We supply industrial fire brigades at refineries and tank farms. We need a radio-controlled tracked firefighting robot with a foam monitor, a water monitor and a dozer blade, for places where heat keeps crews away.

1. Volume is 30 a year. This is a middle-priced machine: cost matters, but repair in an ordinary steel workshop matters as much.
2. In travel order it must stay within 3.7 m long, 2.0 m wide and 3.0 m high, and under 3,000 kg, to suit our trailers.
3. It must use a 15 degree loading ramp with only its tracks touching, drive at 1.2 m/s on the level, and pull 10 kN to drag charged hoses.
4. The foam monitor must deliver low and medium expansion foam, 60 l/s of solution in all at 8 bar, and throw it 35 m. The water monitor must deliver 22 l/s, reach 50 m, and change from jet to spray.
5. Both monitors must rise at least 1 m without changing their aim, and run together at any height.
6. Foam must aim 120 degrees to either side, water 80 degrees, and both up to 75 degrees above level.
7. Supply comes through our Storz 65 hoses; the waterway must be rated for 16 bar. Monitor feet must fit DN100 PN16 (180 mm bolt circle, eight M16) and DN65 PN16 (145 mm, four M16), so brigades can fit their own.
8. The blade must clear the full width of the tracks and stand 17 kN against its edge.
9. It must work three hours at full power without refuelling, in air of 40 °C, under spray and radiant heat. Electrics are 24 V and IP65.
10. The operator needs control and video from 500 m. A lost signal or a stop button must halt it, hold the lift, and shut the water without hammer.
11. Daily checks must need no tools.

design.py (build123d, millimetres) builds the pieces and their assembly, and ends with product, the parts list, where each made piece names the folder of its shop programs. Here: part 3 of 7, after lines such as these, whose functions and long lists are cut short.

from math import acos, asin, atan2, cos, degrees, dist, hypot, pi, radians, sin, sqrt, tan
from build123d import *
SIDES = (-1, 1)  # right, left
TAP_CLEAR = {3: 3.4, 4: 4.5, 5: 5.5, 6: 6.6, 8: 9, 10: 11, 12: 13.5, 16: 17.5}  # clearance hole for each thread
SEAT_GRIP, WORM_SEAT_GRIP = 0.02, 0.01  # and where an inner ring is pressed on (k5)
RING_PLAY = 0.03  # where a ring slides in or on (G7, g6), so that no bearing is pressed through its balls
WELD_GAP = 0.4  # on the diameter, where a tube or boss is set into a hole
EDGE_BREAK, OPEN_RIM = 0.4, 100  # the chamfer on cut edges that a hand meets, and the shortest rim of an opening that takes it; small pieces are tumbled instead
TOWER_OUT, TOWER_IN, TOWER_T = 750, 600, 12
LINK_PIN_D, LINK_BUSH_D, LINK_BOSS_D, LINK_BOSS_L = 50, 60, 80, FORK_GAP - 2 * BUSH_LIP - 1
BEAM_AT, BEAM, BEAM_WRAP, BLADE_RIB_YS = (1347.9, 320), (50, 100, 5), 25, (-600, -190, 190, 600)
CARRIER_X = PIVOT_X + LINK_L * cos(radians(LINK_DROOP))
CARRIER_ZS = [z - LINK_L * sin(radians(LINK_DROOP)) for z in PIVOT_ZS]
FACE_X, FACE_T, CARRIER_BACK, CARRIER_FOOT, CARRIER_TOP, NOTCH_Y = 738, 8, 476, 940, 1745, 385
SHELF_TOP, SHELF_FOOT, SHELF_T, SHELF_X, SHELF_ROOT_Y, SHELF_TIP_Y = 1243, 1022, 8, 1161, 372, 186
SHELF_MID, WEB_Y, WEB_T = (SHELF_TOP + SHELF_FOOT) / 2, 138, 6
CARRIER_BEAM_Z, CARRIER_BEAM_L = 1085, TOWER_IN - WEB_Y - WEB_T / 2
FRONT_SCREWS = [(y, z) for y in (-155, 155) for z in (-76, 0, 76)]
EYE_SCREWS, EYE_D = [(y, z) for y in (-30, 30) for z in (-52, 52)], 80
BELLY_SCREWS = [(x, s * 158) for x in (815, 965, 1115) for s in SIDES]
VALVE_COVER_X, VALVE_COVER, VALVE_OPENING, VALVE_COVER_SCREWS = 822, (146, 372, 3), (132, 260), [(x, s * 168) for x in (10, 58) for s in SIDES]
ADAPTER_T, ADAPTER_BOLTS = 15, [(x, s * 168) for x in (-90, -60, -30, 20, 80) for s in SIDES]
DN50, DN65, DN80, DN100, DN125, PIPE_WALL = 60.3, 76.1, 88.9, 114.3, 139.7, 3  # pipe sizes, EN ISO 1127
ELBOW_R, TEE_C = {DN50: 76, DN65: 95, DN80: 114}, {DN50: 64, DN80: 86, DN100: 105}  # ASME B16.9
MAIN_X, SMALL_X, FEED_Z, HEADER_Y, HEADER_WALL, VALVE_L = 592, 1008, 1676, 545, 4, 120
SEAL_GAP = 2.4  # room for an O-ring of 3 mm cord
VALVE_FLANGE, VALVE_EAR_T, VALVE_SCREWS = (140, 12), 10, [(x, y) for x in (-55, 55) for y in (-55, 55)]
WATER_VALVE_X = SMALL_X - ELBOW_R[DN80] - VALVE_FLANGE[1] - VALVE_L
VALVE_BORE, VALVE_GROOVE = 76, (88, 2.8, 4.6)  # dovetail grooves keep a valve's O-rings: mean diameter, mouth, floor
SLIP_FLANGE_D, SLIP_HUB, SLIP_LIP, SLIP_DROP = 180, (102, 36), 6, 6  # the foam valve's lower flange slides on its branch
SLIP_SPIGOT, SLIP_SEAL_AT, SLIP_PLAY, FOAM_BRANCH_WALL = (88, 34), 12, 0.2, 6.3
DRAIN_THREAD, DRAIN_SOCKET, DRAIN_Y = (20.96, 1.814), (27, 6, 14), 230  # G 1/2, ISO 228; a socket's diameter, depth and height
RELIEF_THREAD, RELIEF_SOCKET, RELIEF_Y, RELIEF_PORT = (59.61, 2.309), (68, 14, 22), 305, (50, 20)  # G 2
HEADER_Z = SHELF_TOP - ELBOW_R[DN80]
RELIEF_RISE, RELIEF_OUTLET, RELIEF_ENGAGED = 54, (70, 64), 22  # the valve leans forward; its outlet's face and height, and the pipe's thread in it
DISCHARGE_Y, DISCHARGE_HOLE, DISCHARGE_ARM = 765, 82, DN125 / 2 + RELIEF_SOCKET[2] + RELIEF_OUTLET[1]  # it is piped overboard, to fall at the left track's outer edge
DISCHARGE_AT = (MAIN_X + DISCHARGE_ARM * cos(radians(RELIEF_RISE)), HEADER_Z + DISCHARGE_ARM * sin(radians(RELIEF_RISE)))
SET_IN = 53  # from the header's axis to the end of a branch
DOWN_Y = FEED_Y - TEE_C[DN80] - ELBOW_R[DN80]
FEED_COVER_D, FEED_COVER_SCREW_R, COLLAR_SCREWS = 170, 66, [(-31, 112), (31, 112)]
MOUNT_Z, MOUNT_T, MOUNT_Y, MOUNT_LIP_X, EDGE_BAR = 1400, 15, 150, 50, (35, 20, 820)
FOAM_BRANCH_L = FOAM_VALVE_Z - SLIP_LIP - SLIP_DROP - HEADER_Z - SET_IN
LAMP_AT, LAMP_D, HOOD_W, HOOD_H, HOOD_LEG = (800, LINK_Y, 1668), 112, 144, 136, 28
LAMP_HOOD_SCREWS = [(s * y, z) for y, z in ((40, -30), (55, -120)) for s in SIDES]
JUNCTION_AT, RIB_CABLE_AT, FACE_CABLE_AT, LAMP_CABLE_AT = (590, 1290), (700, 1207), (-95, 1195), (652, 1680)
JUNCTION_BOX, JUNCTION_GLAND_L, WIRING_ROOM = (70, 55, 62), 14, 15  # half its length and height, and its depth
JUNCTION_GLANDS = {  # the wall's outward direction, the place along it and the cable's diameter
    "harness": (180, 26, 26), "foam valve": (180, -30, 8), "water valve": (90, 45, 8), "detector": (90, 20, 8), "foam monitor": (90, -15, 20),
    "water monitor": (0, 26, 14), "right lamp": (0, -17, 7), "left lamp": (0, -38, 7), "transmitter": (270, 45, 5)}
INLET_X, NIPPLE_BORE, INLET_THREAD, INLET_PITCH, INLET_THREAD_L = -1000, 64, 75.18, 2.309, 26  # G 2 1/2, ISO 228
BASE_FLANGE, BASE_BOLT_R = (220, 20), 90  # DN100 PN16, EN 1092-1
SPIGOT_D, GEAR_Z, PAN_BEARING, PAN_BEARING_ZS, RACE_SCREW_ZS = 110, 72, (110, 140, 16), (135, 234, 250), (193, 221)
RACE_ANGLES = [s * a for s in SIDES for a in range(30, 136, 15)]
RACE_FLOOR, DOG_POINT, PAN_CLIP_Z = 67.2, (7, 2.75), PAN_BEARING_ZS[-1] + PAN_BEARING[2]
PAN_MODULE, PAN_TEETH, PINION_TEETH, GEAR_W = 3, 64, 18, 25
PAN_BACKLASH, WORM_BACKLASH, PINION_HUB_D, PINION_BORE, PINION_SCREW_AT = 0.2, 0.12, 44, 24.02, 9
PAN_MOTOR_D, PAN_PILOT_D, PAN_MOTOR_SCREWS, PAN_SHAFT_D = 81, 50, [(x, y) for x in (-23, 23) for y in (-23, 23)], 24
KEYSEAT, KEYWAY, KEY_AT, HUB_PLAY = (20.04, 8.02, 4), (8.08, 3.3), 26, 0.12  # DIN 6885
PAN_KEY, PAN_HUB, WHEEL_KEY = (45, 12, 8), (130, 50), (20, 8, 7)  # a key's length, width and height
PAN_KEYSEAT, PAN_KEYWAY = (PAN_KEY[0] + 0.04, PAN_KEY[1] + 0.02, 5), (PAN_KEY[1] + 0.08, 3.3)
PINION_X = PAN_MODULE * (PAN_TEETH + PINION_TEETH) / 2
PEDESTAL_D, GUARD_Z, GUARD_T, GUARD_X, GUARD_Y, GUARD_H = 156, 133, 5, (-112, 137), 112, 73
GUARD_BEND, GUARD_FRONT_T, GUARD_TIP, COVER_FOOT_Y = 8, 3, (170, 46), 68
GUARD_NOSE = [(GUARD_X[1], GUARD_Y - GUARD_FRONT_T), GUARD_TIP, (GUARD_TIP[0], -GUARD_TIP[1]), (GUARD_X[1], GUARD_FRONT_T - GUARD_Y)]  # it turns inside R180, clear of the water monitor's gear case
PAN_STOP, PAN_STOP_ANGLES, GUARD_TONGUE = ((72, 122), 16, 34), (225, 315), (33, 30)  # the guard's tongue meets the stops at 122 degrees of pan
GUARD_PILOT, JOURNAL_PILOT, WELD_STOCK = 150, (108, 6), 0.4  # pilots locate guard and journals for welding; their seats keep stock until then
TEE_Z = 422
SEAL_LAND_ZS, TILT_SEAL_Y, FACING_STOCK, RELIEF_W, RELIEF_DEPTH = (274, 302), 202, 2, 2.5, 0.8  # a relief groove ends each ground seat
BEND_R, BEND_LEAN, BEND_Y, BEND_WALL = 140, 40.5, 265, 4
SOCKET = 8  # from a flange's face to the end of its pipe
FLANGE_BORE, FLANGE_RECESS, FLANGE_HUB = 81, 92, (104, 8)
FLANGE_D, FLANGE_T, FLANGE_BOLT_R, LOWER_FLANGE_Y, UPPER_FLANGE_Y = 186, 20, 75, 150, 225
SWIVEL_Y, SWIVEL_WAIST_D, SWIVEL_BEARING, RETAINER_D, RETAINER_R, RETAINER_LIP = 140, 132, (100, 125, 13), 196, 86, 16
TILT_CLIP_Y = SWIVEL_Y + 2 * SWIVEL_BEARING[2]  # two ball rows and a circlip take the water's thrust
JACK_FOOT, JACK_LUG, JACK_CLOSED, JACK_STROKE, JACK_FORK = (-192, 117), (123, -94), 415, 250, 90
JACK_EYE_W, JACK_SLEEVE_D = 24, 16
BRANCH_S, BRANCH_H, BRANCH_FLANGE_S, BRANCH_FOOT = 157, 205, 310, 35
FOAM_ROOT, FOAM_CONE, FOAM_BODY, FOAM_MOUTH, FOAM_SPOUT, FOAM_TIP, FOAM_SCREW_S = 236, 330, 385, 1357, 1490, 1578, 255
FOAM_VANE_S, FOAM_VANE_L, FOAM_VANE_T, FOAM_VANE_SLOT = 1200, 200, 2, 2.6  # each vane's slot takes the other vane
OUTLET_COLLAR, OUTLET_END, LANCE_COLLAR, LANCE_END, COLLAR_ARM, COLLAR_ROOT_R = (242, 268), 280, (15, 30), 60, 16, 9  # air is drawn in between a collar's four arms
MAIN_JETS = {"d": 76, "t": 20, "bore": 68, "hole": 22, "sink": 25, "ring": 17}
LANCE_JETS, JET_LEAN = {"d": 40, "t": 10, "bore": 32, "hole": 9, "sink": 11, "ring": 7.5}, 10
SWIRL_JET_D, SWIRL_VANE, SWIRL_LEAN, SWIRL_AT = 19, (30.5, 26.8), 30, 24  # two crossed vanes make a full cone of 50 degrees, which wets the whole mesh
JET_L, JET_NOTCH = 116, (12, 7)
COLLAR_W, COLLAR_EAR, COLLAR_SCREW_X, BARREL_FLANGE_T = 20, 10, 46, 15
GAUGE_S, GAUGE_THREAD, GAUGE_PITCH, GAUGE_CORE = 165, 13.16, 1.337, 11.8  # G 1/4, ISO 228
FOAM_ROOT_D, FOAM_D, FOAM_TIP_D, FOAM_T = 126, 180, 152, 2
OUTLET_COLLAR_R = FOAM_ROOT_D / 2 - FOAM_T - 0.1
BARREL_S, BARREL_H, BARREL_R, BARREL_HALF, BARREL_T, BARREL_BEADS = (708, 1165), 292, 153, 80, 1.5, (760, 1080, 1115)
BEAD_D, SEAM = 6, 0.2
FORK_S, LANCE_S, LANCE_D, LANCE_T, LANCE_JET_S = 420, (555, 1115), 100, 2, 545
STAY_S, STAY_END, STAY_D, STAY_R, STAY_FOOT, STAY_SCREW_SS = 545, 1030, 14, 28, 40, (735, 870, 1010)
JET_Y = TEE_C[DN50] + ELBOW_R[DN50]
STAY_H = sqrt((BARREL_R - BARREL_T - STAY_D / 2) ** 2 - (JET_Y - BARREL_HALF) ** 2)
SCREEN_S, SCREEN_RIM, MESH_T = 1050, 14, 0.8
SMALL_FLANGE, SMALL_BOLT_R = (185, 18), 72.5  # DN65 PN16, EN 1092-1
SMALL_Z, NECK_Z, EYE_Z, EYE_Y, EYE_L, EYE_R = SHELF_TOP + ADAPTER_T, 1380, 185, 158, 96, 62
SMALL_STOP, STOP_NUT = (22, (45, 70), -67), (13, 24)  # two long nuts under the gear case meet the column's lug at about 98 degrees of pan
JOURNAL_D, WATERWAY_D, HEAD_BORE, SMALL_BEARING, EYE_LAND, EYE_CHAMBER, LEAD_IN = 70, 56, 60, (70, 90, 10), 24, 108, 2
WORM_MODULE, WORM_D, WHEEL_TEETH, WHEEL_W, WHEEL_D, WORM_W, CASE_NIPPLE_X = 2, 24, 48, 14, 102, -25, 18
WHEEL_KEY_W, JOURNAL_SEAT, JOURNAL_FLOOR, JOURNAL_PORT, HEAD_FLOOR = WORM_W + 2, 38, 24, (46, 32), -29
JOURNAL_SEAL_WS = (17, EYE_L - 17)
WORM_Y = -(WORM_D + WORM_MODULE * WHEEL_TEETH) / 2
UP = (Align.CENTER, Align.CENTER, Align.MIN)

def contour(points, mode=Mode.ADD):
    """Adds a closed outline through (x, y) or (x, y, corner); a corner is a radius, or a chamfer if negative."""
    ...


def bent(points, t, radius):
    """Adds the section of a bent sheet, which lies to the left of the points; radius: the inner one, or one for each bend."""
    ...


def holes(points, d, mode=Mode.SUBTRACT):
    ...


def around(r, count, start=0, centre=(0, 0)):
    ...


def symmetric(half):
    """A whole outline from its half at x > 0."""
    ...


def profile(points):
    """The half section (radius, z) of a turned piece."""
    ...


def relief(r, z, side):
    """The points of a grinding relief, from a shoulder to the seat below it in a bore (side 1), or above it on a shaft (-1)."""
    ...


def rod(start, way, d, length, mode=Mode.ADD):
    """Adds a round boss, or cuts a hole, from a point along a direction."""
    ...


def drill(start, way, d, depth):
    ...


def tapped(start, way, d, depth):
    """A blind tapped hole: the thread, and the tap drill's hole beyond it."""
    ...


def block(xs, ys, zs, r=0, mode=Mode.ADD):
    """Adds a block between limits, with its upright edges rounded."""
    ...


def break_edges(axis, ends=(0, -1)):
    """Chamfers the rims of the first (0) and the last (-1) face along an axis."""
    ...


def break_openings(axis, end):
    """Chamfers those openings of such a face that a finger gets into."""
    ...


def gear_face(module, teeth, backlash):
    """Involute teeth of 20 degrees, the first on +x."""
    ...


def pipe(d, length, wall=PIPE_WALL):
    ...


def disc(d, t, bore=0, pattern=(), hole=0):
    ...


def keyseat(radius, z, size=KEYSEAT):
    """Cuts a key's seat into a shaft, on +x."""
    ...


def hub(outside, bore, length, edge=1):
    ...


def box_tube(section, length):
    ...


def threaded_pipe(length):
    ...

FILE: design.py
def carrier_cheek(left):
    with BuildPart() as plate:
        with BuildSketch(Plane.XZ):
            contour([(CARRIER_BACK, CARRIER_FOOT), (FACE_X, CARRIER_FOOT), (FACE_X, CARRIER_TOP), (722, CARRIER_TOP), (665, 1862, 88), (530, 1862, 88), (CARRIER_BACK, CARRIER_TOP)])
            holes([(CARRIER_X, z) for z in CARRIER_ZS], LINK_PIN_D + 0.2)
            holes([(MAIN_X, FEED_Z)], DN80 + WELD_GAP)
            holes(around(FEED_COVER_SCREW_R, 6, 0, (MAIN_X, FEED_Z)), 8)
            holes([(MAIN_X + x, FEED_Z + z) for x, z in COLLAR_SCREWS], TAP_CLEAR[8])
            if left:
                holes([DISCHARGE_AT], DISCHARGE_HOLE)
        extrude(amount=TOWER_T / 2, both=True)
        break_edges(Axis.Y)
    return plate.part


def make_right_carrier_cheek():
    return carrier_cheek(False)


def make_left_carrier_cheek():
    return carrier_cheek(True)


def make_carrier_wall():
    with BuildPart() as plate:
        with BuildSketch(Plane.XZ):
            contour([(CARRIER_BACK, CARRIER_FOOT, 30), (FACE_X - FACE_T, CARRIER_FOOT), (FACE_X - FACE_T, 1590), (CARRIER_BACK, 1590, 60)])
            with Locations((FACE_X, DISCHARGE_AT[1])):  # on the left, the discharge pipe passes here
                SlotCenterToCenter(2 * (FACE_X - DISCHARGE_AT[0]), DISCHARGE_HOLE, mode=Mode.SUBTRACT)
            holes([(CARRIER_X, z) for z in CARRIER_ZS], LINK_PIN_D + 0.2)
        extrude(amount=TOWER_T / 2, both=True)
        break_edges(Axis.Y)
    return plate.part


def make_edge_bar():
    with BuildPart() as bar:
        Box(*EDGE_BAR, align=UP)
        break_edges(Axis.Z)
    return bar.part


def make_carrier_rib():
    top = MOUNT_Z - MOUNT_T
    with BuildPart() as rib:
        with BuildSketch(Plane.XZ):
            contour([(500, SHELF_FOOT + SHELF_T, 60), (FACE_X - FACE_T, SHELF_FOOT + SHELF_T), (FACE_X - FACE_T, SHELF_TOP), (690, 1300, 60), (710, top), (480, top)])
            holes([(MAIN_X, HEADER_Z)], DN125 + WELD_GAP)
            holes(around(82, 2, 0, JUNCTION_AT), 6)
            holes([RIB_CABLE_AT], 20)
        extrude(amount=WEB_T / 2, both=True)
    return rib.part


def make_carrier_beam():
    return box_tube(BEAM, CARRIER_BEAM_L)  # takes the jets' twisting moment from the rib to the wall


def make_monitor_mount():
    with BuildPart() as plate:
        with BuildSketch():
            contour(symmetric([(145, -MOUNT_Y, -25), (145, MOUNT_Y, -25)]))
            Circle(DN80 / 2 - PIPE_WALL, mode=Mode.SUBTRACT)
            holes(around(BASE_BOLT_R, 8, 22.5), 16)
            holes(VALVE_SCREWS, 10)
        extrude(amount=-MOUNT_T)
    return plate.part


def make_mount_lip():
    with BuildPart() as lip:
        with BuildSketch(Plane.XZ):
            contour(symmetric([(58, -22), (70, 0)]))
        extrude(amount=WEB_T / 2, both=True)
    return lip.part


def platform_outline():
    contour([(FACE_X, -SHELF_ROOT_Y), (SHELF_X, -SHELF_TIP_Y), (SHELF_X, SHELF_TIP_Y), (FACE_X, SHELF_ROOT_Y)])


def make_platform_top():
    with BuildPart() as plate:
        with BuildSketch():
            platform_outline()
            with Locations((SMALL_X, 0)):  # the elbow and its flange go down through here
                RectangleRounded(190, 160, 15, mode=Mode.SUBTRACT)
            with Locations((VALVE_COVER_X, 0)):  # and the water valve through here
                RectangleRounded(*VALVE_OPENING, 15, mode=Mode.SUBTRACT)
                holes(VALVE_COVER_SCREWS, 6)
            holes([(SMALL_X + x, y) for x, y in ADAPTER_BOLTS], TAP_CLEAR[12])
        extrude(amount=-SHELF_T)
        break_edges(Axis.Z)
    return plate.part


def make_valve_cover():
    with BuildPart() as cover:
        with BuildSketch():
            RectangleRounded(*VALVE_COVER[:2], 6)
            holes(VALVE_COVER_SCREWS, TAP_CLEAR[6])
        extrude(amount=VALVE_COVER[2])
    return cover.part


def make_platform_bottom():
    with BuildPart() as plate:
        with BuildSketch():
            platform_outline()
            with Locations((965, 0)):
                RectangleRounded(350, 220, 20, mode=Mode.SUBTRACT)
            holes(BELLY_SCREWS, TAP_CLEAR[8])
        extrude(amount=SHELF_T)
        break_edges(Axis.Z)
    return plate.part


def make_belly_cover():
    with BuildPart() as cover:
        with BuildSketch():
            contour([(770, -212, 10), (1152, -180, 10), (1152, 180, 10), (770, 212, 10)])
            holes(BELLY_SCREWS, TAP_CLEAR[8])
        extrude(amount=-2)
        break_edges(Axis.Z)
    return cover.part


def make_platform_web():
    with BuildPart() as web:
        Box(SHELF_X - FACE_X, WEB_T, SHELF_TOP - SHELF_FOOT - 2 * SHELF_T)
    return web.part


def platform_front(t, screw, eye_screw):
    with BuildPart() as plate:
        with BuildSketch(Plane.YZ):
            RectangleRounded(2 * SHELF_TIP_Y, SHELF_TOP - SHELF_FOOT, 3)
            Circle(EYE_D / 2 + 0.5, mode=Mode.SUBTRACT)
            holes(FRONT_SCREWS, screw)
            holes(EYE_SCREWS, eye_screw)
        extrude(amount=t)
    return plate.part


def make_platform_end():
    return platform_front(SHELF_T, 8, TAP_CLEAR[6])


def make_front_plate():
    with BuildPart() as plate:
        add(platform_front(3, TAP_CLEAR[8], TAP_CLEAR[6]))
        break_edges(Axis.X)
    return plate.part


def three_eyes(centre):
    for y, z in around(19, 3, 90):
        drill((centre[0], centre[1] + y, centre[2] + z), (-1, 0, 0), 20, 5)


def make_flame_detector():
    with BuildPart() as detector:  # origin on the back of the platform's end
        with BuildSketch(Plane.YZ):
            RectangleRounded(84, 124, 10)
            holes(EYE_SCREWS, 6)
        extrude(amount=-10)
        rod((-35, 0, 0), (1, 0, 0), EYE_D, 55)
        drill((20, 0, 0), (-1, 0, 0), EYE_D - 10, 3)
        three_eyes((17, 0, 0))
    return detector.part


def make_adapter_plate():
    with BuildPart() as plate:
        with BuildSketch():
            RectangleRounded(220, 376, 10)
            Circle(35, mode=Mode.SUBTRACT)
            holes(ADAPTER_BOLTS, TAP_CLEAR[12])
            holes(around(SMALL_BOLT_R, 4, 45), 16)
        extrude(amount=ADAPTER_T)
        break_edges(Axis.Z, [-1])
    return plate.part


def make_header():
    with BuildPart() as tube:  # along y
        rod((0, -HEADER_Y, 0), (0, 1, 0), DN125, 2 * HEADER_Y)
        drill((0, -HEADER_Y, 0), (0, 1, 0), DN125 - 2 * HEADER_WALL, 2 * HEADER_Y)
        for y in (-DOWN_Y, 0, DOWN_Y):
            drill((0, y, 0), (0, 0, 1), DN80 + WELD_GAP, DN125)
        drill((0, 0, 0), (1, 0, 0), DN80 + WELD_GAP, DN125)
        drill((0, RELIEF_Y, 0), facing(RELIEF_RISE), RELIEF_SOCKET[0], DN125)
        drill((0, DRAIN_Y, 0), (0, 0, -1), DRAIN_SOCKET[0], DN125)
    return tube.part


def make_weld_socket(size, thread):
    outside, depth, height = size
    with BuildPart() as socket:  # origin in the pipe's surface
        rod((0, 0, -depth), (0, 0, 1), outside - WELD_GAP, depth + height)
        drill((0, 0, -depth), (0, 0, 1), thread[0], depth + height)
    return socket.part


def make_drain_cock():
    with BuildPart() as cock:
        with BuildSketch():
            RegularPolygon(12.5, 6, major_radius=False)
        extrude(amount=34)
        rod((0, 0, 0), (0, 0, -1), DRAIN_THREAD[0], 12)
        rod((0, 0, 17), (1, 0, 0), 12, 20)
        block((20, 28), (-8, 40), (12, 22), 3)
        drill((0, 0, 34), (0, 0, -1), 12, 10)
    return cock.part


def make_relief_valve():
    (port_x, port_z), (out_x, out_z) = RELIEF_PORT, RELIEF_OUTLET
    with BuildPart() as valve:  # blows off along +x; the gauge port on -x lies ahead of the seat; the union at its inlet is drawn in one with it
        revolve(profile([(24, -18), (RELIEF_THREAD[0] / 2, -18), (RELIEF_THREAD[0] / 2, 0), (40, 0), (40, 112, 8), (27, 112), (27, 170, 6), (14, 170), (14, 195), (0, 195), (0, 28), (24, 28)]))
        rod((0, 0, out_z), (1, 0, 0), 84, out_x)
        drill((out_x, 0, out_z), (-1, 0, 0), INLET_THREAD, RELIEF_ENGAGED + 4)
        drill((out_x, 0, out_z), (-1, 0, 0), NIPPLE_BORE, out_x - 6)
        rod((-30, 0, port_z), (-1, 0, 0), 30, port_x - 30)
        drill((-port_x, 0, port_z), (1, 0, 0), GAUGE_THREAD, port_x)
    return valve.part


def make_discharge_pipe():
    return threaded_pipe(DISCHARGE_Y - RELIEF_Y - RELIEF_OUTLET[0] + RELIEF_ENGAGED)


def make_header_end():
    return disc(DN125, 10)


def make_down_pipe():
    return pipe(DN80, FEED_Z - ELBOW_R[DN80] - HEADER_Z - SET_IN)


def make_foam_branch():
    bore, r, top = DN80 / 2 - FOAM_BRANCH_WALL, SLIP_SPIGOT[0] / 2, FOAM_BRANCH_L
    shoulder, seal = top - SLIP_SPIGOT[1], top - SLIP_SEAL_AT
    with BuildPart() as branch:
        revolve(profile([(bore, 0), (DN80 / 2, 0), (DN80 / 2, shoulder), (r, shoulder), (r, seal - 2), (r - SEAL_GAP, seal - 2), (r - SEAL_GAP, seal + 2), (r, seal + 2), (r, top, -1), (bore, top)]))
    return branch.part


def make_slip_flange():
    (hub_d, length), t, r = SLIP_HUB, VALVE_FLANGE[1], (SLIP_SPIGOT[0] + SLIP_PLAY) / 2
    with BuildPart() as flange:  # drops to let the valve and its O-rings pass, and its screws draw it up again
        revolve(profile([(VALVE_BORE / 2, 0), (SLIP_FLANGE_D / 2, 0, -1), (SLIP_FLANGE_D / 2, t, -1), (hub_d / 2, t), (hub_d / 2, length, -1), (r, length, -1.5), (r, SLIP_LIP), (VALVE_BORE / 2, SLIP_LIP)]))
        for x, y in VALVE_SCREWS:
            drill((x, y, 0), (0, 0, 1), 10, t)
    return flange.part


def make_water_branch():
    return pipe(DN80, WATER_VALVE_X - VALVE_FLANGE[1] - MAIN_X - SET_IN)


def make_valve_flange():
    side, t = VALVE_FLANGE
    with BuildPart() as flange:
        with BuildSketch():
            RectangleRounded(side, side, 15)
            Circle(VALVE_BORE / 2, mode=Mode.SUBTRACT)
            holes(VALVE_SCREWS, 10)
        extrude(amount=t)
    return flange.part


def make_valve_body():
    side, middle, (ring, mouth, floor) = VALVE_FLANGE[0], VALVE_L / 2, [size / 2 for size in VALVE_GROOVE]
    with BuildPart() as body:  # flow along z, stem and actuator on +x; it goes in sideways while one of its flanges stands back
        revolve(profile([(0, 0), (49, 0), (49, 18), (62, 45, 20), (62, VALVE_L - 45, 20), (49, VALVE_L - 18), (49, VALVE_L), (0, VALVE_L)]))
        with BuildSketch(Plane.XY, Plane.XY.offset(VALVE_L - VALVE_EAR_T)):
            RectangleRounded(side, side, 15)
            holes(VALVE_SCREWS, TAP_CLEAR[10])
        extrude(amount=VALVE_EAR_T)
        rod((0, 0, middle), (1, 0, 0), 40, 75)
        block((72, 125), (-42, 42), (middle - 35, middle + 35), 8)
        with Locations((0, 0, middle)):
            Sphere(56.1, mode=Mode.SUBTRACT)
        drill((0, 0, 0), (0, 0, 1), VALVE_BORE, VALVE_L)
        for z, deep in ((0, SEAL_GAP), (VALVE_L, VALVE_L - SEAL_GAP)):
            revolve(profile([(ring - mouth, z), (ring + mouth, z), (ring + floor, deep), (ring - floor, deep)]), mode=Mode.SUBTRACT)
        drill((0, 0, middle), (1, 0, 0), 20.1, 100)
    return body.part


def make_valve_ball():
    with BuildPart() as ball:
        with Locations((0, 0, VALVE_L / 2)):
            Sphere(56, rotation=(0, 0, 90))
        rod((45, 0, VALVE_L / 2), (1, 0, 0), 20, 54)
        drill((0, 0, 0), (0, 0, 1), VALVE_BORE, VALVE_L)
    return ball.part


def make_pipe_collar():
    with BuildPart() as collar:
        with BuildSketch(Plane.XZ):
            contour(symmetric([(58, -58, 50), (58, 135, 30)]))
            Circle((DN80 + WELD_GAP) / 2, mode=Mode.SUBTRACT)
            holes(COLLAR_SCREWS, 8)
        extrude(amount=4, both=True)
    return collar.part


def make_feed_plug():
    return disc(DN80 - 2 * PIPE_WALL - WELD_GAP, 8)  # shuts the leg of the tee that rests in the cheek


def make_feed_cover():
    return disc(FEED_COVER_D, 8, 0, around(FEED_COVER_SCREW_R, 6), TAP_CLEAR[8])


def make_lamp_hood():
    y, t = HOOD_W / 2, 3
    with BuildPart() as hood:  # origin on the carrier's face, at its top edge
        with BuildSketch(Plane.YZ.offset(1)):
            bent([(y, -HOOD_H), (y, 0), (-y, 0), (-y, -HOOD_H)], t, 4)
        extrude(amount=110)
        with BuildSketch(Plane.XZ):
            contour([(26, -170), (26, -26, 25), (95, -26), (120, -16), (120, -170)])
        extrude(amount=y, both=True, mode=Mode.SUBTRACT)
        drill((LAMP_AT[0] - FACE_X - 20, 0, 0), (0, 0, -1), TAP_CLEAR[8], t)
    return hood.part


def make_lamp_hood_back():
    y = HOOD_W / 2 - 3
    with BuildPart() as plate:
        with BuildSketch(Plane.YZ):
            contour(symmetric([(y - HOOD_LEG, -45, 10), (y - HOOD_LEG, -HOOD_H, 6), (y, -HOOD_H), (y, -3, 4)]))
            holes(LAMP_HOOD_SCREWS, TAP_CLEAR[6])
        extrude(amount=3)
    return plate.part


def make_lamp():
    with BuildPart() as lamp:  # shines along +z, hangs by its post on +y
        revolve(profile([(0, -48), (36, -48, 15), (LAMP_D / 2 - 3, -14), (LAMP_D / 2, -14), (LAMP_D / 2, 4, 2), (47, 4), (47, -2), (0, -2)]))
        top = CARRIER_TOP - 3 - LAMP_AT[2]
        rod((0, 40, -20), (0, 1, 0), 20, top - 40)
        drill((0, top, -20), (0, -1, 0), 8, 16)
    return lamp.part


def make_lamp_glass():
    with BuildPart() as glass:
        revolve(profile([(0, -2), (46.9, -2), (46.9, 2), (25, 8, 100), (0, 8)]))
    return glass.part


def junction_gland(name):
    """Where a gland stands on the junction box, with z outward."""
    angle, along, _ = JUNCTION_GLANDS[name]
    return Rot(0, 0, angle) * Pos(JUNCTION_BOX[angle % 180 > 0], along, JUNCTION_BOX[2] / 2) * Rot(0, 90, 0)


def make_junction_box():
    x, y, depth = JUNCTION_BOX
    with BuildPart() as box:
        block((-92, 92), (-15, 15), (0, 4), 6)
        block((-x, x), (-y, y), (0, depth), 8)
        block((3 - x, x - 3), (3 - y, y - 3), (4, depth - 3), 5, Mode.SUBTRACT)
        block((WIRING_ROOM - x, x - WIRING_ROOM), (WIRING_ROOM - y, y - WIRING_ROOM), (4, depth - WIRING_ROOM))  # the terminal block
        for place in (-82, 82):
            drill((place, 0, 0), (0, 0, 1), TAP_CLEAR[6], 4)
        for name, (_, _, d) in JUNCTION_GLANDS.items():
            with Locations(junction_gland(name)):
                Cylinder(d / 2 + 5, JUNCTION_GLAND_L, align=UP)
                Cylinder(d / 2 + 0.1, 2 * JUNCTION_GLAND_L, mode=Mode.SUBTRACT)
    return box.part


# ---------------------------------------------------------------- foam monitor

def make_base_flange():
    with BuildPart() as flange:
        d, t = BASE_FLANGE
        revolve(profile([(50, 2.4), (56, 2.4), (56, 0), (d / 2, 0, -1), (d / 2, t, -1), (62.1, t, -1), (62.1, 8), (50, 8)]))
        for x, y in around(BASE_BOLT_R, 8, 22.5):
            drill((x, y, 0), (0, 0, 1), TAP_CLEAR[16], t)
    return flange.part


def make_pan_stop():
    (near, far), width, height = PAN_STOP
    with BuildPart() as stop:  # origin on the pan axis, on top of the base flange
        block((near, far), (-width / 2, width / 2), (0, height))
    return stop.part


def make_pan_spigot():
    r, clip = SPIGOT_D / 2, PAN_CLIP_Z
    with BuildPart() as spigot:
        revolve(profile([(46, 8), (62, 8, -1), (62, GEAR_Z), (r, GEAR_Z), (r, clip), (53, clip), (53, clip + 4.1), (r, clip + 4.1), (r, 284), (r - 2.4, 284), (r - 2.4, 288), (r, 288), (r, 300, -2), (46, 300)]))
        keyseat(r, GEAR_Z + KEY_AT, PAN_KEYSEAT)
    return spigot.part


def make_pan_gear():
    with BuildPart() as gear:
        extrude(gear_face(PAN_MODULE, PAN_TEETH, PAN_BACKLASH), amount=GEAR_W, dir=(0, 0, 1))
        rod((0, 0, 0), (0, 0, 1), *PAN_HUB)
        drill((0, 0, 0), (0, 0, 1), SPIGOT_D + HUB_PLAY, PAN_HUB[1])
        block((0, SPIGOT_D / 2 + PAN_KEYWAY[1]), (-PAN_KEYWAY[0] / 2, PAN_KEYWAY[0] / 2), (0, PAN_HUB[1]), mode=Mode.SUBTRACT)
    return gear.part


def make_gear_spacer():
    with BuildPart() as spacer:
        length = PAN_BEARING_ZS[0] - GEAR_Z - PAN_HUB[1]
        revolve(profile([(55.1, 0, -0.5), (59.5, 0), (59.5, length), (55.1, length, -0.5)]))
    return spacer.part


def make_bearing_spacer():
    with BuildPart() as spacer:
        length = PAN_BEARING_ZS[1] - PAN_BEARING_ZS[0] - PAN_BEARING[2]
        revolve(profile([(55.1, 0, -0.5), (59.5, 0), (59.5, length), (55.1, length, -0.5)]))
    return spacer.part


def make_race_sleeve():
    low, high = PAN_BEARING_ZS[0] + PAN_BEARING[2], PAN_BEARING_ZS[1]
    r, half = PAN_BEARING[1] / 2 - 0.1, DOG_POINT[0] / 2 + 0.2
    with BuildPart() as sleeve:  # the dog points of the two rows of screws stand in its grooves, and hold the pedestal down against the water
        grooves = [p for z in RACE_SCREW_ZS for p in ((r, z - half), (RACE_FLOOR, z - half), (RACE_FLOOR, z + half), (r, z + half))]
        revolve(profile([(64, low), (r, low, -0.5), *grooves, (r, high, -0.5), (64, high)]))
    return sleeve.part


def make_pedestal():
    top, shoulder, seat = TEE_Z - TEE_C[DN100], PAN_CLIP_Z, (PAN_BEARING[1] + RING_PLAY) / 2
    with BuildPart() as housing:
        revolve(profile([(seat, GUARD_Z - GUARD_T, -1), (GUARD_PILOT / 2, GUARD_Z - GUARD_T), (GUARD_PILOT / 2, GUARD_Z), (PEDESTAL_D / 2, GUARD_Z), (PEDESTAL_D / 2, 278), (DN100 / 2, top), (50, top), (50, SEAL_LAND_ZS[1]), *relief(55.1, SEAL_LAND_ZS[1], 1), (55.1, SEAL_LAND_ZS[0], -1.5), (65.5, SEAL_LAND_ZS[0]), (65.5, shoulder), *relief(seat, shoulder, 1)]))
        for z in RACE_SCREW_ZS:
            for a in map(radians, RACE_ANGLES):
                drill((60 * cos(a), 60 * sin(a), z), (cos(a), sin(a), 0), 10, 20)
    return housing.part


def make_gear_guard():
    (back, front), t, flat = GUARD_X, GUARD_T, GUARD_Y - GUARD_BEND - GUARD_T
    with BuildPart() as guard:  # origin on its top face
        with BuildSketch(Plane.YZ.offset(back)):
            bent([(GUARD_Y, -GUARD_H), (GUARD_Y, 0), (-GUARD_Y, 0), (-GUARD_Y, -GUARD_H)], t, GUARD_BEND)
        extrude(amount=front - back)
        block((-GUARD_TONGUE[0] / 2, GUARD_TONGUE[0] / 2), (GUARD_Y - t, GUARD_Y), (-GUARD_H - GUARD_TONGUE[1], -GUARD_H))  # the pan's stop
        with BuildSketch():  # the top runs on into the nose
            contour([GUARD_NOSE[-1], *[(*p, GUARD_BEND) for p in GUARD_NOSE[2:0:-1]], GUARD_NOSE[0]])
            Rectangle(4 * front, 2 * (flat - t), mode=Mode.INTERSECT)
        extrude(amount=-t)
        drill((0, 0, 0), (0, 0, -1), GUARD_PILOT + 0.2, t)
        drill((PINION_X, 0, 0), (0, 0, -1), PAN_PILOT_D + 0.2, t)
        for x, y in PAN_MOTOR_SCREWS:
            drill((PINION_X + x, y, 0), (0, 0, -1), TAP_CLEAR[6], t)
        for s in SIDES:
            drill((PINION_X, COVER_FOOT_Y * s, 0), (0, 0, -1), 5, t)
    return guard.part


def make_guard_front():
    with BuildPart() as plate:
        with BuildSketch():
            bent(GUARD_NOSE, GUARD_FRONT_T, GUARD_BEND)
        extrude(amount=-GUARD_H)
        fillet(plate.edges().group_by(Axis.Z)[-1].filter_by(lambda edge: abs(edge.length - GUARD_FRONT_T) < 0.01), GUARD_BEND + GUARD_T)
    return plate.part


def make_pan_motor():
    r, pilot, bore = PAN_MOTOR_D / 2, PAN_PILOT_D / 2, PAN_SHAFT_D / 2 + 0.1
    with BuildPart() as motor:  # stands on the guard, shaft downward
        revolve(profile([(bore, -4), (pilot, -4), (pilot, 0), (r, 0), (r, 115), (32, 115), (32, 210), (28, 212), (28, 245, 3), (0, 245), (0, 30), (bore, 30)]))
        for x, y in PAN_MOTOR_SCREWS:
            drill((x, y, 0), (0, 0, 1), 6, 13)
    return motor.part


def make_pan_motor_shaft():
    with BuildPart() as shaft:  # with its key 8 x 7 x 40
        rod((0, 0, 29), (0, 0, -1), PAN_SHAFT_D, 90)
        block((8, PAN_SHAFT_D / 2 + 3), (-4, 4), (-59, -19))
    return shaft.part


def make_pan_pinion():
    with BuildPart() as pinion:
        with BuildSketch():
            add(gear_face(PAN_MODULE, PINION_TEETH, PAN_BACKLASH))
        extrude(amount=GEAR_W)
        rod((0, 0, GEAR_W), (0, 0, 1), PINION_HUB_D, 18)
        drill((0, 0, 0), (0, 0, 1), PINION_BORE, 50)
        block((0, PAN_SHAFT_D / 2 + KEYWAY[1]), (-KEYWAY[0] / 2, KEYWAY[0] / 2), (0, 50), mode=Mode.SUBTRACT)
        drill((0, 0, GEAR_W + PINION_SCREW_AT), (1, 0, 0), 6, PINION_HUB_D)
    return pinion.part


def make_motor_cover():
    with BuildPart() as cover:  # origin on the guard, at the motor's axis
        with BuildSketch():
            bent([(-50, -50), (50, -50), (50, 50), (-50, 50)], 2, 6)
        extrude(amount=255)
    return cover.part


def make_motor_cover_top():
    with BuildPart() as plate:
        with BuildSketch():
            contour([(-50, -50), (50, -50, 8), (50, 50, 8), (-50, 50)])
        extrude(amount=2)
    return plate.part


def make_motor_cover_foot():
    with BuildPart() as foot:
        with BuildSketch():
            RectangleRounded(50, 36, 3)
            Circle(TAP_CLEAR[5] / 2, mode=Mode.SUBTRACT)
        extrude(amount=3)
    return foot.part


def make_jack_bracket():
    front = -sqrt((PEDESTAL_D / 2) ** 2 - (JACK_FORK / 2) ** 2)
    with BuildPart() as plate:
        with BuildSketch(Plane.XZ):
            contour([(front, 278), (front, 205), (-140, 205, 45), (-140, 95, 10), (-218, 95, 20), (-218, 305, 75), (front - 25, 305)])
            holes([JACK_FOOT], 12.2)
        extrude(amount=3, both=True)
    return plate.part


def make_jack_body():
    with BuildPart() as body:  # foot pin at the origin, rod along +x, motor on +z
        rod((0, 0.5 - JACK_FORK / 2, 0), (0, 1, 0), 26, JACK_FORK - 1)
        block((0, 28), (-14, 14), (-13, 13))
        with BuildSketch(Plane.YZ.offset(26)):
            with Locations((0, 26)):
                SlotCenterToCenter(46, 62, rotation=90)
        extrude(amount=55)
        rod((81, 0, 0), (1, 0, 0), 36, JACK_CLOSED - 111)
        rod((81, 0, 50), (1, 0, 0), 58, 130)
        drill((90, 0, 0), (1, 0, 0), 22.1, JACK_CLOSED)
        drill((0, -50, 0), (0, 1, 0), JACK_SLEEVE_D + 0.1, 100)
    return body.part


def make_jack_rod():
    with BuildPart() as ram:  # its eye at the origin
        rod((-8, 0, 0), (-1, 0, 0), 22, JACK_CLOSED - 100)
        rod((0, 0.5 - JACK_EYE_W / 2, 0), (0, 1, 0), 28, JACK_EYE_W - 1)
        drill((0, -20, 0), (0, 1, 0), JACK_SLEEVE_D + 0.1, 40)
    return ram.part


def make_jack_foot_sleeve():
    return hub(JACK_SLEEVE_D, 12.2, JACK_FORK, 0.4)  # its bolt clamps it, and the actuator turns on it


def make_jack_eye_sleeve():
    return hub(JACK_SLEEVE_D, 12.2, JACK_EYE_W, 0.4)


def make_jack_lug():
    top = -sqrt((DN100 / 2) ** 2 - 12 ** 2)
    with BuildPart() as lug:
        with BuildSketch(Plane.XZ):
            contour([(106, top), (104, -122, 17), (150, -105, 20), (204, top - 6), (204, top)])
            holes([JACK_LUG], 12.2)
        extrude(amount=4, both=True)
    return lug.part


def flange_holes(d):
    for x, y in around(FLANGE_BOLT_R, 8, 22.5):
        drill((x, y, 0), (0, 0, 1), d, FLANGE_T)


def make_pipe_flange():
    with BuildPart() as flange:  # socket-weld, with a recess for its O-ring
        r, hub_r, top = (DN80 + WELD_GAP) / 2, FLANGE_HUB[0] / 2, FLANGE_T + FLANGE_HUB[1]
        revolve(profile([(FLANGE_BORE / 2, SEAL_GAP), (FLANGE_RECESS / 2, SEAL_GAP), (FLANGE_RECESS / 2, 0), (FLANGE_D / 2, 0, -EDGE_BREAK), (FLANGE_D / 2, FLANGE_T, 3), (hub_r, FLANGE_T), (hub_r, top, -EDGE_BREAK), (r, top, -1), (r, SOCKET), (FLANGE_BORE / 2, SOCKET)]))
        flange_holes(TAP_CLEAR[12])
    return flange.part


def make_neck_flange():
    length = LOWER_FLANGE_Y - TEE_C[DN100]
    with BuildPart() as flange:
        revolve(profile([(FLANGE_BORE / 2, 0), (FLANGE_D / 2, 0), (FLANGE_D / 2, FLANGE_T, 3), (62, FLANGE_T), (DN100 / 2, length), (54, length), (FLANGE_BORE / 2, 10)]))
        flange_holes(12)
    return flange.part


def make_return_bend():
    with BuildPart() as bend:  # from the lower flange at the origin's side to the upper one, along x
        with BuildLine(Plane.XZ):
            Line((0, LOWER_FLANGE_Y + SOCKET), (0, BEND_Y))
            CenterArc((BEND_R, BEND_Y), BEND_R, 180, -180)
            Line((2 * BEND_R, BEND_Y), (2 * BEND_R, UPPER_FLANGE_Y + SOCKET))
        with BuildSketch(Plane.XY.offset(LOWER_FLANGE_Y + SOCKET)):
            Circle(DN80 / 2)
            Circle(DN80 / 2 - BEND_WALL, mode=Mode.SUBTRACT)
        sweep()
    return bend.part

def make_tilt_journal():
    start, r, clip, (pilot, reach) = TEE_C[DN100], (SWIVEL_BEARING[0] + SEAT_GRIP) / 2, TILT_CLIP_Y, JOURNAL_PILOT
    with BuildPart() as journal:  # z from the monitor's centre plane
        revolve(profile([(pilot / 2 - 2.5, start - reach), (pilot / 2, start - reach, -0.5), (pilot / 2, start), (DN100 / 2, start), (DN100 / 2, 128), (53.5, 132), (53.5, SWIVEL_Y), *relief(r, SWIVEL_Y, -1), (r, clip), (48.25, clip), (48.25, clip + 3.15), (r, clip + 3.15), (r, TILT_SEAL_Y - 2), (r - SEAL_GAP, TILT_SEAL_Y - 2), (r - SEAL_GAP, TILT_SEAL_Y + 2), (r, TILT_SEAL_Y + 2), (r, UPPER_FLANGE_Y - 7, -2), (40.5, UPPER_FLANGE_Y - 7), (40.5, 135)]))
    return journal.part


def make_swivel_housing():
    length, width, (bore, outside, _) = UPPER_FLANGE_Y - SWIVEL_Y, TILT_CLIP_Y - SWIVEL_Y, SWIVEL_BEARING
    with BuildPart() as housing:  # z from the face that takes the bend
        revolve(profile([(bore / 2 + 0.1, 6), (40.5, 6), (40.5, 0), (FLANGE_D / 2, 0, -1), (FLANGE_D / 2, FLANGE_T), (SWIVEL_WAIST_D / 2, FLANGE_T), (SWIVEL_WAIST_D / 2, length - RETAINER_LIP), (RETAINER_D / 2, length - RETAINER_LIP), (RETAINER_D / 2, length, -1), (outside / 2, length, -1), (outside / 2, length - width), (58.5, length - width), (58.5, length - width - 5), (bore / 2 + 0.1, length - width - 5, -1.5)]))
        for x, y in around(FLANGE_BOLT_R, 8, 22.5):
            drill((x, y, 0), (0, 0, 1), 12, FLANGE_T)
        for x, y in around(RETAINER_R, 8):
            drill((x, y, length), (0, 0, -1), 8, RETAINER_LIP)
    return housing.part


def make_bearing_retainer():
    return disc(RETAINER_D, 8, 118, around(RETAINER_R, 8), TAP_CLEAR[8])


def air_ways(root, tip, collar):
    """Cuts a collar down to four arms."""
    with BuildSketch() as arms:
        Circle(root)
        for angle in (45, 135):
            Rectangle(4 * tip, COLLAR_ARM, rotation=angle)
        fillet([v for v in vertices() if abs(hypot(v.X, v.Y) - root) < 0.01], COLLAR_ROOT_R)
    with BuildSketch(Plane.XY.offset(collar[0])) as gaps:
        Circle(tip + 1)
        add(arms.sketch, mode=Mode.SUBTRACT)
    extrude(gaps.sketch, amount=collar[1] - collar[0], mode=Mode.SUBTRACT)


def outlet_blank():
    start, r, (back, front), neck, bore = TEE_C[DN100], OUTLET_COLLAR_R, OUTLET_COLLAR, MAIN_JETS["d"] / 2, MAIN_JETS["bore"] / 2
    with BuildPart() as blank:  # along z
        revolve(profile([(49, start), (DN100 / 2, start), (DN100 / 2, 208), (neck, 228), (neck, back), (r, back), (r, front), (neck, front), (neck, OUTLET_END), (bore, OUTLET_END), (bore, 223), (49, 204)]))
    return blank.part


def make_outlet():
    r = OUTLET_COLLAR_R
    with BuildPart() as outlet:
        add(outlet_blank())
        air_ways(MAIN_JETS["d"] / 2 + 0.5, r, OUTLET_COLLAR)
        drill((0, 0, BRANCH_S), (-1, 0, 0), DN80 + WELD_GAP, DN100)
        drill((0, 0, GAUGE_S), (0, -1, 0), GAUGE_THREAD, DN100)
        for x, y in around(1, 4, 45):
            tapped((r * x, r * y, FOAM_SCREW_S), (-x, -y, 0), 6, 10)
    return outlet.part


def jet_axes(jets):
    """Where each hole enters a jet plate, and its direction."""
    lean = radians(JET_LEAN)
    r = jets["ring"] + jets["t"] * tan(lean)
    return [(Vector(r * x, r * y, 0), Vector(-x * sin(lean), -y * sin(lean), cos(lean))) for x, y in around(1, 4, 45)]


def jet_plate(jets):
    with BuildPart() as plate:
        Cylinder(jets["d"] / 2, jets["t"], align=UP)
        for inlet, way in jet_axes(jets):
            drill(inlet - way * 5, way, jets["hole"], 2 * jets["t"])
            with Locations(Plane(inlet - way * 5, z_dir=way).location):
                Cone(jets["sink"] / 2 + 5, 1, jets["sink"] / 2 + 4, align=UP, mode=Mode.SUBTRACT)
    return plate.part


def make_main_jet_plate():
    return jet_plate(MAIN_JETS)


def make_lance_jet_plate():
    return jet_plate(LANCE_JETS)


def make_pressure_gauge():
    with BuildPart() as gauge:  # back entry, G 1/4
        revolve(profile([(0, -9), (6.58, -9), (6.58, 0), (9, 0), (9, 10), (30, 10, 3), (30, 30), (32, 30), (32, 36), (28, 36), (28, 33), (0, 33)]))
        with Locations((0, 0, 33)):
            with PolarLocations(23, 11, -45, 297):
                Box(6, 1, 0.6, mode=Mode.SUBTRACT)
            Box(30, 1.5, 2, rotation=(0, 0, 45))
    return gauge.part


def make_foam_tube_root():
    r, t = FOAM_ROOT_D / 2, FOAM_T
    with BuildPart() as root:
        revolve(profile([(r - t, FOAM_ROOT), (r, FOAM_ROOT), (r, FOAM_CONE, 10), (FOAM_D / 2, FOAM_BODY - 18, 25), (FOAM_D / 2, FOAM_BODY), (FOAM_D / 2 - t, FOAM_BODY), (FOAM_D / 2 - t, FOAM_BODY - 17.3, 23), (r - t, FOAM_CONE + 0.7, 12)]))
        for x, y in around(1, 4, 45):
            drill((50 * x, 50 * y, FOAM_SCREW_S), (x, y, 0), TAP_CLEAR[6], 20)
    return root.part


def make_foam_tube():
    return pipe(FOAM_D, FOAM_MOUTH - FOAM_BODY, FOAM_T)


def make_foam_tube_mouth():
    a, b, t = FOAM_D / 2, FOAM_TIP_D / 2, FOAM_T
    with BuildPart() as mouth:
        revolve(profile([(a - t, FOAM_MOUTH), (a, FOAM_MOUTH), (a, FOAM_MOUTH + 15), (b, FOAM_SPOUT), (b, FOAM_TIP), (b - t, FOAM_TIP), (b - t, FOAM_SPOUT), (a - t, FOAM_MOUTH + 15)]))
    return mouth.part


def make_foam_vane():
    r, half = FOAM_D / 2 - FOAM_T, FOAM_VANE_L / 2
    with BuildPart() as vane:  # two of them cross in the tube and straighten the stream
        with BuildSketch(Plane.XZ):
            contour(symmetric([(r, -half), (r, half), (FOAM_VANE_SLOT / 2, half), (FOAM_VANE_SLOT / 2, 0)]))
        extrude(amount=FOAM_VANE_T / 2, both=True)
    return vane.part


def make_branch_bend():
    r = ELBOW_R[DN80]
    with BuildPart() as bend:  # x is s, z is h
        with BuildLine(Plane.XZ):
            Line((BRANCH_S, BRANCH_FOOT), (BRANCH_S, BRANCH_H - r))
            CenterArc((BRANCH_S + r, BRANCH_H - r), r, 180, -90)
            Line((BRANCH_S + r, BRANCH_H), (BRANCH_FLANGE_S - SOCKET, BRANCH_H))
        with BuildSketch(Plane.XY.offset(BRANCH_FOOT)):
            with Locations((BRANCH_S, 0)):
                Circle(DN80 / 2)
                Circle(DN80 / 2 - BEND_WALL, mode=Mode.SUBTRACT)
        sweep()
    return bend.part


def make_barrel_flange():
    return disc(FLANGE_D, BARREL_FLANGE_T, 64, around(FLANGE_BOLT_R, 8, 22.5), TAP_CLEAR[12])


def make_lance_pipe():
    start = BRANCH_FLANGE_S + BARREL_FLANGE_T
    with BuildPart() as lance:
        add(pipe(DN65, LANCE_JET_S - start))
        drill((0, 0, FORK_S - start), (-1, 0, 0), DN50, DN65)
    return lance.part


def make_lance_jet():
    r, collar, (back, front), bore = DN65 / 2, LANCE_D / 2 - LANCE_T - 0.1, LANCE_COLLAR, LANCE_JETS["bore"] / 2
    with BuildPart() as jet:
        revolve(profile([(r - PIPE_WALL, 0), (r, 0), (r, back), (collar, back), (collar, front), (30, front), (LANCE_JETS["d"] / 2, LANCE_END), (bore, LANCE_END), (bore, 45), (r - PIPE_WALL, 5)]))
        air_ways(r + 0.5, collar, LANCE_COLLAR)
    return jet.part


def make_lance_tube():
    with BuildPart() as tube:
        add(pipe(LANCE_D, LANCE_S[1] - LANCE_S[0], LANCE_T))
        break_edges(Axis.Z)
        break_openings(Axis.Z, -1)
    return tube.part


def make_foam_jet():
    r, (notch, depth) = SWIRL_JET_D / 2, JET_NOTCH
    with BuildPart() as jet:  # swirl chamber, orifice, and a flared mouth with four prongs
        revolve(profile([(27, 0), (DN50 / 2, 0), (DN50 / 2, 62), (42, 62, -3), (42, 100, 8), (24, 102), (24, JET_L, -2), (18, JET_L), (r, 104), (r, 96), (13, 96), (13, 80), (27, 50)]))
        with BuildSketch(Plane.XY.offset(JET_L)):
            Rectangle(50, notch)
            Rectangle(notch, 50)
        extrude(amount=-depth, mode=Mode.SUBTRACT)
    return jet.part


def make_swirl_vane():
    with BuildPart() as vane:  # leans across half of the jet's bore; the notch fills the cone's middle
        with BuildSketch():
            Ellipse(*SWIRL_VANE)
            Rectangle(DN100, DN100, align=(Align.CENTER, Align.MAX), mode=Mode.SUBTRACT)
            Circle(4, mode=Mode.SUBTRACT)
        extrude(amount=1, both=True)
    return vane.part


def make_stay_collar():
    with BuildPart() as collar:  # a screw draws its ears together
        with BuildSketch():
            Circle(STAY_FOOT)
            contour([(0, -COLLAR_EAR), (COLLAR_SCREW_X + 7, -COLLAR_EAR), (COLLAR_SCREW_X + 7, COLLAR_EAR), (0, COLLAR_EAR)])
            Circle((DN50 + WELD_GAP) / 2, mode=Mode.SUBTRACT)
            Rectangle(DN50, 3, align=(Align.MIN, Align.CENTER), mode=Mode.SUBTRACT)
        extrude(amount=COLLAR_W / 2, both=True)
        drill((COLLAR_SCREW_X, 0, 0), (0, -1, 0), TAP_CLEAR[6], COLLAR_EAR)
        drill((COLLAR_SCREW_X, 0, 0), (0, 1, 0), 6, COLLAR_EAR)
    return collar.part


def make_barrel_stay():
    lean = Vector(0, JET_Y - BARREL_HALF, STAY_H).normalized()
    with BuildPart() as stay:  # from the jet's collar, out along z and forward along x
        with BuildLine(Plane.XZ):
            FilletPolyline((0, STAY_FOOT), (0, STAY_H), (STAY_END - STAY_S, STAY_H), radius=STAY_R)
        with BuildSketch(Plane.XY.offset(STAY_FOOT)):
            Circle(STAY_D / 2)
        sweep()
        for s in STAY_SCREW_SS:
            drill(Vector(s - STAY_S, 0, STAY_H) - lean * 10, lean, 6, 20)
    return stay.part


def make_barrel_stay_mirrored():
    with BuildPart() as stay:
        add(make_barrel_stay())
        mirror(about=Plane.XZ, mode=Mode.REPLACE)
    return stay.part


def barrel_section(r, mode=Mode.ADD):
    SlotCenterToCenter(2 * BARREL_HALF, 2 * r, mode=mode)


def barrel_blank():
    with BuildPart() as barrel:  # along x; rolled, with its seam underneath
        with BuildSketch(Plane.YZ.offset(BARREL_S[0])):
            barrel_section(BARREL_R)
            barrel_section(BARREL_R - BARREL_T, Mode.SUBTRACT)
            with Locations((0, -BARREL_R)):
                Rectangle(SEAM, 10, mode=Mode.SUBTRACT)
        extrude(amount=BARREL_S[1] - BARREL_S[0])
        for s, a, b in [(s, a, b) for s in STAY_SCREW_SS for a in SIDES for b in SIDES]:
            drill((s, a * JET_Y, b * STAY_H), (0, a * (JET_Y - BARREL_HALF), b * STAY_H), TAP_CLEAR[6], 20)
    return barrel.part


def make_barrel():
    with BuildPart() as barrel:
        add(barrel_blank())
        chamfer([edge for edge in faces().sort_by(Axis.X)[0].edges() if edge.length > 2 * BARREL_T], EDGE_BREAK)  # the trim covers the other rim
    return barrel.part


def make_barrel_bead():
    r = BARREL_R + BEAD_D / 2
    with BuildPart() as bead:
        with BuildLine():
            Line((SEAM, -r), (BARREL_HALF, -r))
            CenterArc((BARREL_HALF, 0), r, -90, 180)
            Line((BARREL_HALF, r), (-BARREL_HALF, r))
            CenterArc((-BARREL_HALF, 0), r, 90, 180)
            Line((-BARREL_HALF, -r), (-SEAM, -r))
        with BuildSketch(Plane.YZ.offset(SEAM)):
            with Locations((-r, 0)):
                Circle(BEAD_D / 2)
        sweep()
    return bead.part


def make_barrel_trim():
    with BuildPart() as trim:
        with BuildSketch(Plane.XY.offset(-8)):
            barrel_section(BARREL_R + 2)
            barrel_section(BARREL_R - BARREL_T - 2, Mode.SUBTRACT)
        extrude(amount=11)
        with BuildSketch():
            barrel_section(BARREL_R - 0.2)
            barrel_section(BARREL_R - BARREL_T + 0.2, Mode.SUBTRACT)
        extrude(amount=-8, mode=Mode.SUBTRACT)
    return trim.part


def make_foam_screen():
    r, lance = BARREL_R - BARREL_T, (0, BRANCH_H - BARREL_H)
    with BuildPart() as screen:  # the frame that backs the mesh
        with BuildSketch():
            barrel_section(r - 0.1)
            barrel_section(r - SCREEN_RIM, Mode.SUBTRACT)
            holes([lance], LANCE_D + 22, Mode.ADD)
            holes([lance], LANCE_D + WELD_GAP)
        extrude(amount=1.5)
        break_openings(Axis.Z, -1)
    return screen.part


def make_foam_mesh():
    with BuildPart() as mesh:
        with BuildSketch():
            barrel_section(BARREL_R - BARREL_T - 2)
            holes([(0, BRANCH_H - BARREL_H)], LANCE_D + 3)
        extrude(amount=-MESH_T)
    return mesh.part


# ---------------------------------------------------------------- water monitor

def swivel_shaft(start, end, seals):
    """The outside of a swivel's shaft, with the grooves for its circlip and O-rings."""
    r = (JOURNAL_D - RING_PLAY) / 2
    grooves = [(-2.6, 0, 1.5), *[(w - 2, w + 2, 2.4) for w in seals]]
    return [start, *[p for a, b, depth in grooves for p in ((r, a), (r - depth, a), (r - depth, b), (r, b))], end]


def make_small_column():
    (d, t), foot, r = SMALL_FLANGE, SMALL_Z - NECK_Z, (JOURNAL_D - RING_PLAY) / 2
    with BuildPart() as column:  # z is w
        revolve(profile([(35, foot + 2.4), (41, foot + 2.4), (41, foot), (d / 2, foot, -1), (d / 2, foot + t, -1), (52, foot + t, 4), (52, -66), (38, -56), (38, -47), *swivel_shaft((r, -47), (r, 32, -1.5), [20]), (WATERWAY_D / 2, 32), (WATERWAY_D / 2, -70), (35, -90)]))
        for x, y in around(SMALL_BOLT_R, 4, 45):
            drill((x, y, foot), (0, 0, 1), TAP_CLEAR[16], t)
        keyseat(JOURNAL_D / 2, WHEEL_KEY_W)
        width, depth, top = SMALL_STOP
        block((-width / 2, width / 2), depth, (foot + t / 2, top))  # the pan's stop
    return column.part


def make_small_journal():
    r, seat, step, end = (JOURNAL_D - RING_PLAY) / 2, (JOURNAL_D + SEAT_GRIP) / 2, EYE_L - SMALL_BEARING[2], EYE_Y - JOURNAL_SEAT
    with BuildPart() as journal:  # z is w; water enters by four ports; its seats are finished once it is welded into the head
        revolve(profile([(0, -47), *swivel_shaft((r, -47, -1.5), (r, step - 1), JOURNAL_SEAL_WS), (seat, step - 1), (seat, EYE_L - RELIEF_W), (seat - RELIEF_DEPTH, EYE_L - RELIEF_W), (seat - RELIEF_DEPTH, EYE_L), (38, EYE_L), (38, end, -1), (WATERWAY_D / 2, end), (WATERWAY_D / 2, JOURNAL_FLOOR), (0, JOURNAL_FLOOR)]))
        with BuildSketch(Plane.XZ, Plane.YZ):
            with Locations((0, EYE_L / 2)):
                SlotOverall(*JOURNAL_PORT, rotation=90)
        extrude(amount=JOURNAL_D, both=True, mode=Mode.SUBTRACT)
        keyseat(JOURNAL_D / 2, WHEEL_KEY_W)
    return journal.part


def wheel_blank():
    half, throat = WHEEL_W / 2, WORM_D / 2 - WORM_MODULE
    with BuildPart() as blank:  # its rim is throated, to wrap the worm
        with BuildSketch(Plane.XZ):
            bore = (JOURNAL_D + HUB_PLAY) / 2
            contour([(bore, -37), (40, -37), (40, WORM_W - half), (WHEEL_D / 2, WORM_W - half), (WHEEL_D / 2, WORM_W + half), (44, WORM_W + half), (44, -10), (40, -10), (40, -2.5), (bore, -2.5)])
            holes([(-WORM_Y, WORM_W)], 2 * throat)
        revolve()
    return blank.part


def wheel_gap(w):
    """A gap of the wheel, w off its middle plane: what the worm's thread sweeps there as the two roll together."""
    pitch_r, flank, spiral = WORM_MODULE * WHEEL_TEETH / 2, tan(radians(20)), WORM_MODULE / 2
    crest = sqrt((WORM_D / 2 + 1.25 * WORM_MODULE) ** 2 - w ** 2)
    foot = sqrt(max((WORM_D / 2 - WORM_MODULE) ** 2 - w ** 2, (WORM_Y + WHEEL_D / 2) ** 2)) - 0.2

    def spot(y, side):
        r, depth = hypot(y, w), y - WORM_D / 2
        x = spiral * asin(w / r) + side * ((pi * WORM_MODULE / 2 + WORM_BACKLASH) / 2 - (r - WORM_D / 2) * flank)
        touch = depth / (spiral * w / r ** 2 + side * flank * y / r)
        angle = atan2(touch, pitch_r - depth) + (x - touch) / pitch_r
        radius = hypot(touch * (y < crest), pitch_r - depth)
        return Vector(radius * cos(angle), radius * sin(angle), WORM_W + w)

    one, other = [[spot(y, side) for y in (crest, (crest + foot) / 2, foot)] for side in SIDES]
    return Face(Wire([Edge.make_three_point_arc(*one), Edge.make_line(one[-1], other[-1]), Edge.make_three_point_arc(*other[::-1]), Edge.make_line(other[0], one[0])]))


def make_worm_wheel():
    with BuildPart() as gap:
        loft([wheel_gap(k * (WHEEL_W + 1) / 4) for k in range(-2, 3)])
    with BuildPart() as wheel:  # z is w; the teeth touch the worm along lines, at 210 MPa under the rated torque and 280 at the peak
        add(wheel_blank())
        with PolarLocations(0, WHEEL_TEETH, 180 / WHEEL_TEETH):
            add(gap.part, mode=Mode.SUBTRACT)
        block((0, JOURNAL_D / 2 + KEYWAY[1]), (-KEYWAY[0] / 2, KEYWAY[0] / 2), (-37, 0), mode=Mode.SUBTRACT)
    return wheel.part
